Subject: Ball bearing clamping nut for our OZ25 collet chucks

Hello,

We supply OZ25 collet chucks to milling and routing shops. With a solid nut, the collet twists as the user tightens it and much of the effort is lost. We would like a ball bearing clamping nut that lets the collet stand still while the nut turns. We expect to need about 4,000 a year.

It must screw onto our chuck nose, M48x2 right hand, and take type 462E collets to DIN 6388 / ISO 10897. The collet's head is 35.05 mm across and 6 mm long with a 30 degree nose (per side). Behind it is a groove 32 mm across and 3.5 mm wide. The body tapers 1:10 and closes by up to 0.5 mm. Tool shanks go up to 25 mm and must pass through the front.

Users tighten to 125 Nm with a hook wrench DIN 1810 A 58-62, on a thread that has been wiped and lightly oiled. Unscrewing the nut must also draw the collet out of its taper, even when it sticks. Collets must go into the nut and come out again by hand, without tools.

The nut spins with the spindle at up to 25,000 rpm. We fine-balance chuck, nut and tool together, so the nut should not bring a heavy side of its own. Please keep it to 34 mm long and 320 g, with nothing standing proud of the outside. It will see coolant, fine chips and wood dust.

We have CNC turning and milling, sheet metal work and an assembly room. Our regular suppliers cover castings, forgings, mouldings, heat treatment, grinding, coatings and catalogue parts.

Regards,
Product manager, toolholding

The designer's answer:

**How hard the collet pushes, and how hard it sticks**

The wrench is used by hand, so I rate the nut at 140 Nm, an eighth over the 125 Nm asked for. On M48x2 with a thread friction of 0.12, each newton of thrust takes 2/2π + 0.12 × 23.35/cos 30° = 3.55 N mm. That gives 140,000/3.55 = 39 kN, less a little for the bearing's own drag, and I work with 38 kN. A well-oiled thread at 0.10 gives 46 kN, so the bearing must survive that too.

Releasing loads the nut the other way. A 1:10 taper has a slope of 0.05 a side. With a friction of 0.15 the collet needs 38 × (0.15 − 0.05)/(0.15 + 0.05) = 19 kN to come out. The bearing therefore has to hold both ways, and something must hook behind the collet's head.

**Finding room for the balls**

I put a thrust ring inside the front of the body, with a 30 degree cone for the collet's nose. The ring stands still and the body turns round it.

The obvious bearing is a flat thrust row, with the ring dropped in from behind against a shoulder. Everything must then pass the thread's core of 45.8 mm. The collet's head needs a recess of 36.4 mm, which leaves 4.7 mm of radius beside the head for the ring's wall, the balls and the shoulder. Set ahead of the cone instead, 5 mm balls and a shoulder would add over 5 mm to a nut that otherwise needs 30, past the 34 mm allowed. Such a bearing would also need a second retainer for the 19 kN pull.

Instead I run one row of balls in two facing grooves, half in the ring and half in the body. This row takes thrust both ways and keeps the ring captive. The ring is 44.8 mm across in a 45 mm seat, and the balls lie on that 44.8 mm circle, 5.3 mm behind the front.

With 5 mm balls, 28 fill the circle without a cage: their pitch is 44.8 × sin(180°/28) = 5.016 mm. At the rated thrust the contact angle rises to about 43 degrees, so each ball carries 38/28/sin 43° = 2.0 kN. I estimate 3,860 MPa at the contact, and that the 4,200 MPa static limit comes at about 50 kN.

Balls of 4 mm would number 35. Capacity goes with count times diameter squared, so they would carry a fifth less, about 40 kN, which is under the 46 kN of an oiled thread. Balls of 6 mm would take another half millimetre from each wall. With 5 mm balls there is 2.1 mm between the body's raceway and the floor of a wrench slot, and 1.8 mm between the ring's raceway and its recess.

The wrench would allow a 62 mm body, but going from 60 to 62 over a 30 mm length adds 45 g and takes the nut past 320 g. So I stay at 60 mm and 5 mm balls.

The groove radius is 2.57 mm, and balls sorted to size leave 0.01 to 0.025 mm of radial play. End play is then about 0.1 mm.

**Getting the balls in**

With the ring inside the body, the balls need a way in of their own. A notch in the front face would let chips in, so I drill a radial hole. I make it 6 mm across and put it midway between two wrench slots. Any hole that passes a 5 mm ball also cuts away both contact tracks, which lie only 1.7 mm either side of the groove's middle.

A grub screw stopping short of the balls would close the hole. Each loaded ball would then drop into the gap and climb out over its edge. So I close it with a plug that carries its own piece of the raceway. A threaded plug would not return to exactly the same depth and angle, so this one is a plain push fit located by a dowel pin.

The pin is 2.5 x 24 mm, pressed in from the rear face parallel to the axis, and it ends 2 mm below that face. A ball pushes the plug outward with 2.0 × cos 43° = 1.5 kN. On the pin's 4.9 mm² that is about 300 MPa of shear, against the 1,000 or so at which a hardened pin shears.

**A lip that lets the collet past and still pulls it**

A concentric lip fails here. If the head may be squeezed by 0.4 mm on the way in, the lip's bore is 34.65 mm. A fully closed head is 34.55 mm and would slip back through.

I bore the lip 34.7 mm across but 1.1 mm off centre. The user tilts the collet, hooks its groove over the deep side and clicks it straight. On the deep side the lip reaches 16.25 mm from the axis, so it still overlaps a closed head by 1.0 mm. The overlap covers about 34 mm², so 19 kN gives 560 MPa of bearing pressure. The lip is 2.6 mm thick at its root, with a 1 mm radius there, and a 45 degree lead-in behind thins it to 0.9 mm at the tip.

The off-centre bore leaves the ring heavy on one side. A crescent step in the rim of its rear face, up to 3.1 mm wide and 1 mm deep, takes that weight off.

**The body behind the ring**

Behind the 10 mm seat comes a relief of 48.6 mm, a little over two thread pitches long, so that tool and wheel can run out. The last 15 mm is thread. Each turn's flank covers 160 mm², so with 7 turns engaged 38 kN gives about 34 MPa.

Six slots, 6.5 mm wide and 3 mm deep, take the hook. It bears at a radius of 28.5 mm with 140/0.0285 = 4.9 kN. The slots have round ends and a 0.5 mm floor radius against quench cracks. A short blind hole opposite the pin balances the space the pin leaves empty.

**Steel, hardening and grinding**

At 4,000 a year, batches on CNC lathes and mills suit all three made pieces.

The body is 16MnCr5, turned from thick tube, slotted and drilled, then carburised 0.7 mm deep to 60 HRC. The balls need a hard track and the slots need a tough core. Under a slot the two cases leave 0.7 mm of that core.

The ring is 100Cr6, turned from bearing tube, milled at the lip and step, and hardened through, because its thin wall is loaded from both sides. Its raceway and cone are ground in one holding, so that the ring does not push the collet sideways. The body's raceway and thread are ground together for the same reason.

The plug is 100Cr6, turned and grooved. It is pinned into its own body before hardening and ground there, so the raceway runs on without a step. From then on plug and body stay together. Balls and dowel are bought.

**Putting it together**

The pin that held the plug for grinding is drawn, then the plug is pushed out and everything is washed. Both raceways are greased, and the ring slides in from the front until the grooves line up. The 28 balls go through the hole one by one, each moved round to make room for the next. The plug goes back and is lined up, and the dowel is pressed in, with retaining compound in the 2.6 mm clearance hole behind its fit.

**Against the brief**

- **Length, mass, outside:** met as drawn. 30 mm, about 280 g with the thread's teeth, and 60 mm across for the 58-62 wrench. The plug is ground flush and the pin lies below the rear face. Whether the thicker lip and the shoulder called for below fit into the 4 mm and 40 g left must still be checked.
- **25 mm shank:** met. The mouth is 31 mm.
- **125 Nm:** met by my estimate of the ball pressure, and to be confirmed on a test chuck. With an oiled thread the thrust is 41 kN, against a limit of about 50. Slippery paste must stay off the thread: at a friction of 0.08, 140 Nm would take the balls past their static limit.
- **Drawing out a stuck collet:** to be tested, and missed on paper in the worst case. The pull is one-sided, so the ring tilts and the most loaded balls run onto the edge of their groove. I estimate 1,400 MPa at the lip's root, or 1,640 if the collet's edge is broken by 0.2 mm, against a yield of about 1,700. With thread friction at 0.10, 125 Nm gives a pull of about 21 kN, and a broken edge then takes the root to about 1,800 MPa, past yield. So before release the lip must be made thicker at its root and the body given a shoulder behind the ring to stop it tilting, both sized for a broken edge and the 23 kN that the rated 140 Nm gives on such a thread, and tested so on stuck collets. They will cost some length, closing travel and room to tilt the collet in, and the ring must be balanced anew, as its step now lies just where the shoulder has to catch it. None of this is in the model yet: it still has the 2.6 mm lip and the old step, and no shoulder behind the ring.
- **Collet in and out by hand:** to be tested with real collets before the first lot.
- **Full 0.5 mm of closing:** to be tested. It takes 5 mm of travel, or 2.5 turns. I estimate that a free collet must stand about 9 mm out of the chuck behind its head, or the nut bottoms first. The thicker lip and the shoulder will add to those 9 mm, so the buyer must still be asked how far a free collet stands out of this chuck.
- **25,000 rpm:** met for strength, as the rim runs at 79 m/s and sees about 48 MPa. Even trebled at a slot's floor or the plug's hole, that is about 145 MPa, against a core yield of about 600. Plug and ball add some 0.3 kN to the pin's 1.5 kN, which makes about 370 MPa of shear there. Body and ring are each balanced by shape; what remains is to be tested.
- **Coolant, chips and dust:** to be tested. There is no seal, only a greased 0.1 mm joint, and the bright steel needs its wipe of oil. If chips or coolant get through, the joint must be given a seal before release. A gritty nut is replaced, since the user cannot open the plug.

design.py (build123d, millimetres) builds the pieces and their assembly, and ends with product, the parts list, where each made piece names the folder of its shop programs. Its other words: bodies: what moves as one, the first standing still; joins: how the copies of a body hold; joints: a tree, each at 0 in the pose drawn; order: each copy with the way it comes from, and how far; show: about six seconds of the product at work; stands: false if it is held, hung or bolted down; mounted: what a wall, door or bench holds; part_of: the larger machine; carries: the load of its use; yearly: how many are made in a year; spec: the ratings, loads, sizes and flows of such a product; turn: leaves its place by turning; tolerances: datums, sizes and fits that matter, by piece.

FILE: design.py
"""OZ25 ball bearing collet nut, for 462E collets of 2 to 25 mm.

Body, ring and plug are built about z, with the front face at z = 0 and the chuck toward +z.
"""
from math import cos, radians, tan

from build123d import *


# Nut body
NUT_D = 60
NUT_LENGTH = 30
FACE_D = 53.5
FRONT_CHAMFER = 2.2  # along the axis
REAR_CHAMFER = 1
EDGE_BREAK = 0.2
SEAT_D = 45

# Chuck thread: ISO 261 M48x2-6H, right hand, hardened and ground; drawn plain at its major diameter
THREAD_D = 48
THREAD_PITCH = 2
THREAD_LENGTH = 15
THREAD_START = NUT_LENGTH - THREAD_LENGTH
THREAD_CHAMFER = 0.3  # beyond the thread's root, at both ends
RELIEF_D = THREAD_D + 2 * THREAD_CHAMFER
RELIEF_FILLET = 0.8

# Slots for a hook wrench DIN 1810 A 58-62
SLOT_COUNT = 6
SLOT_WIDTH = 6.5
SLOT_DEPTH = 3
SLOT_LENGTH = 23.5
SLOT_FILLET = 0.5  # against quench cracks

# Thrust ring, for a collet DIN 6388 / ISO 10897 462E
# The collet's head is taken as 35.05 across and 6 long, with a 30 degree nose, its groove as 32 across and 3.5 wide
RING_CLEARANCE = 0.2
RING_D = SEAT_D - RING_CLEARANCE
RING_LENGTH = 10
MOUTH_D = 31
MOUTH_LAND = 1.2
CONE_ANGLE = 30  # a side, within 3 minutes
RECESS_D = 36.4  # clears the collet's head
RECESS_FILLET = 1  # at the lip's root and the cone's end
CONE_END = MOUTH_LAND + (RECESS_D - MOUTH_D) / 2 / tan(radians(CONE_ANGLE))

# Extraction lip, bored off centre toward -x: the tilted collet hooks under its deep side and clicks in with 0.4 of squeeze
LIP_D = 34.7
LIP_OFFSET = 1.1
LIP_TIP_R = LIP_D / 2 - LIP_OFFSET  # reaches 1 behind the head of a fully closed collet
LIP_FRONT = 7.4
LIP_LAND = 0.9  # on the deep side
LIP_BORE_DEPTH = 3.2  # runs out in the recess
LEAD_D = 2 * (LIP_TIP_R + RING_LENGTH - LIP_FRONT - LIP_LAND)  # 45 degree lead-in
STEP_WIDTH = 3.1  # a crescent in the rim of the rear face, clear of the lip that it balances
STEP_DEPTH = 1
FLOOR_FILLET = 0.5  # of the lip's bore and the step

# Bearing: one full row of ISO 3290 G10 balls that takes thrust both ways; its grease is left out
BALL_D = 5
BALL_COUNT = 28
BALL_STEP = 360 / BALL_COUNT
BALL_CIRCLE_R = RING_D / 2
BALL_Z = 5.3
GROOVE_R = 2.57  # to 0.01 over
CONTACT_ANGLE = 20  # unloaded, with balls sorted for 0.01 to 0.025 of radial play; 43 at the rated thrust
GROOVE_OFFSET = (GROOVE_R - BALL_D / 2) * cos(radians(CONTACT_ANGLE))
BODY_GROOVE_CENTRE = BALL_CIRCLE_R - GROOVE_OFFSET
RING_GROOVE_CENTRE = BALL_CIRCLE_R + GROOVE_OFFSET

# Filling plug: a push fit (H6/k5 as cut), pinned, hardened and ground in place, so that the raceway runs on through it
PLUG_D = 6
PLUG_ANGLE = 270  # midway between two slots
PLUG_PLANE = Plane.YZ.rotated((0, 0, PLUG_ANGLE)).shift_origin((0, 0, BALL_Z))

# Dowel pin ISO 8734 m6, pressed in from the rear face: it brings the plug back to its ground place and locks it there
PIN_D = 2.5
PIN_LENGTH = 24
PIN_CHAMFER = 0.3
PIN_R = 27.2
PIN_TIP = 4
PIN_PLACE = Rot(Z=PLUG_ANGLE) * Pos(X=PIN_R)
PIN_HOLE_D = PIN_D - 0.005
PIN_HOLE_END = PIN_TIP - 0.5
PIN_CLEAR_D = 2.6  # behind the fit, where retaining compound bonds the pin
PIN_CLEAR_DEPTH = 17
BALANCE_DEPTH = 3.5  # of a like hole opposite, which balances the pin's

# Ratings
TORQUE_NM = 140
WRENCH_R = (NUT_D - SLOT_DEPTH) / 2  # where the hook bears
THRUST_N = 38000  # at that torque, with a thread friction of 0.12
RELEASE_N = 19000  # on the lip, to draw the collet from a 1:10 taper with a friction of 0.15
CLAMP_ANGLE = 900  # closes a 1:10 collet by 0.5
ROW_RATIO = (1 + BALL_D / 2 / BALL_CIRCLE_R * cos(radians(CONTACT_ANGLE))) / 2  # turns of the rolling row to one of the body


def make_nut_body():
    with BuildPart() as body:
        with BuildSketch(Plane.XZ) as section:
            Polygon(
                (SEAT_D / 2, 0),
                (FACE_D / 2, 0),
                (NUT_D / 2, FRONT_CHAMFER),
                (NUT_D / 2, NUT_LENGTH - REAR_CHAMFER),
                (NUT_D / 2 - REAR_CHAMFER, NUT_LENGTH),
                (RELIEF_D / 2, NUT_LENGTH),
                (THREAD_D / 2, NUT_LENGTH - THREAD_CHAMFER),
                (THREAD_D / 2, THREAD_START),
                (RELIEF_D / 2, THREAD_START - THREAD_CHAMFER),
                (RELIEF_D / 2, RING_LENGTH),
                (SEAT_D / 2, RING_LENGTH),
                align=None,
            )
            fillet(section.vertices().sort_by_distance((RELIEF_D / 2, RING_LENGTH))[0], RELIEF_FILLET)
            chamfer(section.vertices().group_by(Axis.X)[0], EDGE_BREAK)
            # Outer raceway
            with Locations((BODY_GROOVE_CENTRE, BALL_Z)):
                Circle(GROOVE_R, mode=Mode.SUBTRACT)
        revolve(axis=Axis.Z)

        # Wrench slots, open to the front
        with BuildPart(mode=Mode.PRIVATE) as slot:
            with BuildSketch(Plane.YZ.offset(NUT_D / 2 - SLOT_DEPTH)):
                SlotOverall(2 * SLOT_LENGTH, SLOT_WIDTH, rotation=90)
            extrude(amount=2 * SLOT_DEPTH)
            fillet(slot.edges().group_by(Axis.X)[0], SLOT_FILLET)
        with PolarLocations(0, SLOT_COUNT):
            add(slot.part, mode=Mode.SUBTRACT)

        # Filling hole
        with BuildSketch(PLUG_PLANE):
            Circle(PLUG_D / 2)
        extrude(amount=NUT_D, mode=Mode.SUBTRACT)

        # Pin hole and balancing hole
        with Locations(PIN_PLACE * Pos(Z=NUT_LENGTH)):
            CounterBoreHole(PIN_HOLE_D / 2, PIN_CLEAR_D / 2, PIN_CLEAR_DEPTH, NUT_LENGTH - BALL_Z)
        with Locations(Rot(Z=180) * PIN_PLACE * Pos(Z=NUT_LENGTH)):
            Hole(PIN_CLEAR_D / 2, BALANCE_DEPTH)
    return body.part


def make_thrust_ring():
    with BuildPart() as ring:
        with BuildSketch(Plane.XZ) as section:
            Polygon(
                (MOUTH_D / 2, 0),
                (RING_D / 2, 0),
                (RING_D / 2, RING_LENGTH),
                (LEAD_D / 2, RING_LENGTH),
                (LIP_TIP_R - LIP_LAND, LIP_FRONT),
                (RECESS_D / 2, LIP_FRONT),
                (RECESS_D / 2, CONE_END),
                (MOUTH_D / 2, MOUTH_LAND),
                align=None,
            )
            fillet(section.vertices().sort_by_distance((RECESS_D / 2, LIP_FRONT))[:2], RECESS_FILLET)
            chamfer(section.vertices().group_by(Axis.X)[-1], EDGE_BREAK)
            chamfer(section.vertices().sort_by_distance((MOUTH_D / 2, 0))[0], EDGE_BREAK)
            # Inner raceway
            with Locations((RING_GROOVE_CENTRE, BALL_Z)):
                Circle(GROOVE_R, mode=Mode.SUBTRACT)
        revolve(axis=Axis.Z)

        # Off-centre bore of the lip
        with BuildPart(mode=Mode.SUBTRACT) as bore:
            with BuildSketch(Plane.XY.offset(RING_LENGTH)):
                with Locations((-LIP_OFFSET, 0)):
                    Circle(LIP_D / 2)
            extrude(amount=-LIP_BORE_DEPTH)
            fillet(bore.edges().sort_by(Axis.Z)[0], FLOOR_FILLET)

        # Balancing step
        with BuildPart(mode=Mode.SUBTRACT) as step:
            with BuildSketch(Plane.XY.offset(RING_LENGTH)):
                with Locations((-STEP_WIDTH, 0)):
                    Circle(RING_D)
                    Circle(RING_D / 2, mode=Mode.SUBTRACT)
            extrude(amount=-STEP_DEPTH)
            fillet(step.edges().group_by(Axis.Z)[0], FLOOR_FILLET)
    return ring.part


def make_ball():
    with BuildPart() as ball:
        Sphere(BALL_D / 2)
    return ball.part


def make_filling_plug():
    with BuildPart() as plug:
        # A round piece of the body's wall
        with BuildSketch(Plane.XZ):
            with Locations((SEAT_D / 2, 0)):
                Rectangle((NUT_D - SEAT_D) / 2, RING_LENGTH, align=Align.MIN)
            with Locations((BODY_GROOVE_CENTRE, BALL_Z)):
                Circle(GROOVE_R, mode=Mode.SUBTRACT)
        revolve(axis=Axis.Z)
        with BuildSketch(PLUG_PLANE):
            Circle(PLUG_D / 2)
        extrude(amount=NUT_D, mode=Mode.INTERSECT)
        with Locations(PIN_PLACE * Pos(Z=RING_LENGTH)):
            Hole(PIN_HOLE_D / 2, RING_LENGTH - PIN_HOLE_END)
    return plug.part


def make_dowel_pin():
    with BuildPart() as pin:
        with BuildSketch():
            Circle(PIN_D / 2)
        extrude(amount=PIN_LENGTH)
        chamfer(pin.edges().filter_by(GeomType.CIRCLE), PIN_CHAMFER)
    return pin.part


CENTRE = [0, 0, NUT_D / 2]
POSE = Pos(*CENTRE) * Rot(-90, 0, -90)
RING_TURN = -80
NUT_AXIS = {"at": CENTRE, "axis": [0, 1, 0]}
THROUGH_HOLE = {"from": [-1, 0, 0], "travel": 12}

if __name__ == "__main__":
    ball = make_ball()
    ball_places = PolarLocations(BALL_CIRCLE_R, BALL_COUNT, PLUG_ANGLE)
    assembly = Compound(children=[
        POSE * make_nut_body(),  # Nut body-1
        POSE * Rot(Z=RING_TURN) * make_thrust_ring(),  # Thrust ring-1
        *[POSE * Pos(Z=BALL_Z) * place * ball for place in ball_places],  # Ball
        POSE * make_filling_plug(),  # Filling plug-1
        POSE * PIN_PLACE * Pos(Z=PIN_TIP) * make_dowel_pin(),  # Dowel pin-1
    ])

BALLS = [f"Ball-{n + 1}" for n in range(BALL_COUNT)]

product = {
    "name": "OZ25 ball bearing collet nut",
    "yearly": 4000,
    "part_of": "OZ25 collet chuck",
    "stands": False,
    "mounted": ["Nut body-1"],  # screwed onto the chuck, on which it turns
    "pieces": {
        "Nut body": {"folder": "nut_body", "material": "case-hardening steel 16MnCr5", "finish": "bright ground steel",
                     "threads": [{"male": False, "d": THREAD_D, "pitch": THREAD_PITCH,
                                  "from": [0, 0, NUT_LENGTH], "to": [0, 0, THREAD_START]}]},
        "Thrust ring": {"folder": "thrust_ring", "material": "bearing steel 100Cr6", "finish": "bright ground steel"},
        "Ball": {"bought": f"BALL {BALL_D}"},
        "Filling plug": {"folder": "filling_plug", "material": "bearing steel 100Cr6", "finish": "bright ground steel"},
        "Dowel pin": {"bought": f"ISO8734 {PIN_D}x{PIN_LENGTH}", "material": "bearing steel 100Cr6", "finish": "bright ground steel"},
    },
    # The ring stands still on the collet while the wrench turns the body
    "bodies": {"ring": ["Thrust ring-1"], "nut": ["Nut body-1", "Filling plug-1", "Dowel pin-1"], "balls": BALLS},
    "joins": [["Dowel pin-1", "Nut body-1", "press"], ["Dowel pin-1", "Filling plug-1", "press"],
              ["Dowel pin-1", "Nut body-1", "glue"]],
    "joints": [
        # On the chuck's thread the whole nut also advances 2 mm a turn, and screws right off
        {"name": "tighten", "type": "hinge", "on": "ring", "moves": "nut", **NUT_AXIS},
        {"name": "row", "type": "hinge", "on": "ring", "moves": "balls", **NUT_AXIS},
    ],
    "order": [
        {"put": ["Nut body-1"]},
        {"put": ["Thrust ring-1"], "from": [0, -1, 0], "travel": 15},
        # Each ball drops through the filling hole and rolls round to its place
        *[{"put": [BALLS[n]], "turn": {**NUT_AXIS, "angle": -n * BALL_STEP}, **THROUGH_HOLE}
          for n in range(BALL_COUNT - 1, 0, -1)],
        {"put": [BALLS[0]], **THROUGH_HOLE},
        {"put": ["Filling plug-1"], **THROUGH_HOLE},
        {"put": ["Dowel pin-1"], "from": [0, 1, 0], "travel": NUT_LENGTH},
    ],
    "show": [
        {"move": {"tighten": CLAMP_ANGLE, "row": ROW_RATIO * CLAMP_ANGLE}, "seconds": 4},
        {"move": {"tighten": 0, "row": 0}, "seconds": 3},
    ],
    "carries": [{"on": ["Thrust ring-1"], "newtons": THRUST_N, "way": [0, -1, 0]}],
    # The body's datums are its front face and its thread, the ring's its front face and its outside
    "tolerances": {
        "Nut body": {"general": "ISO 2768-mK", "datums": [[FACE_D / 2 - 1, 0, 0], [THREAD_D / 2, 0, THREAD_START + 5]], "features": [
            {"at": [THREAD_D / 2, 0, THREAD_START + 5], "position": 0.01, "ra": 0.8},  # thread
            {"at": [BODY_GROOVE_CENTRE + GROOVE_R, 0, BALL_Z], "size": "JS5", "position": 0.01, "ra": 0.2},  # raceway
            {"at": [0, NUT_D / 2, NUT_LENGTH / 2], "size": "h8", "position": 0.02, "ra": 0.4},  # outside
            {"at": [PLUG_D / 2, -PIN_R, BALL_Z], "size": [0, 0.02]},  # filling hole, which grows with its plug in the quench
            {"at": [NUT_D / 2 - SLOT_DEPTH, 0, SLOT_LENGTH / 2], "place": 0.03},  # floor of each slot
            {"at": [WRENCH_R, SLOT_WIDTH / 2, SLOT_LENGTH / 2], "place": 0.03}]},  # flank of each slot
        "Thrust ring": {"general": "ISO 2768-mK", "datums": [[RING_D / 2 - 1, 0, 0], [RING_D / 2, 0, 2]], "features": [
            {"at": [RING_GROOVE_CENTRE - GROOVE_R, 0, BALL_Z], "size": "js5", "position": 0.005, "ra": 0.2},  # raceway
            {"at": [(MOUTH_D + RECESS_D) / 4, 0, (MOUTH_LAND + CONE_END) / 2], "size": "JS7", "position": 0.005, "ra": 0.4},  # cone
            {"at": [LIP_TIP_R, 0, LIP_FRONT + LIP_LAND / 2], "size": "H9", "position": 0.05},  # lip's bore
            {"at": [LIP_TIP_R + 0.5, 0, LIP_FRONT], "place": 0.05},  # lip's face
            {"at": [RING_D / 2 - 1, 0, RING_LENGTH - STEP_DEPTH], "place": 0.03}]},  # balancing step
        "Filling plug": {"general": "ISO 2768-mK", "features": [
            {"at": [PLUG_D / 2, -PIN_R, BALL_Z], "size": [0, 0.024]}]},
        "together": [["Nut body", "Filling plug"]],
    },
    "spec": {
        "size": [NUT_D, NUT_LENGTH, NUT_D],
        "grams": 280,
        "rpm": 25000,
        "loads": [
            {"joint": "tighten", "newton_metres": TORQUE_NM},  # taken up by the chuck's thread
            {"on": "Thrust ring-1", "newtons": THRUST_N, "way": [0, -1, 0]},
            {"on": "Thrust ring-1", "newtons": RELEASE_N, "way": [0, 1, 0]},
            {"on": "Nut body-1", "newtons": 1000 * TORQUE_NM / WRENCH_R, "way": [1, 0, 0],
             "at": [SLOT_WIDTH / 2, SLOT_LENGTH / 2, NUT_D / 2 + WRENCH_R]},
        ],
        "mates": [["Nut body-1", f"M{THREAD_D}x{THREAD_PITCH}"]],
    },
}
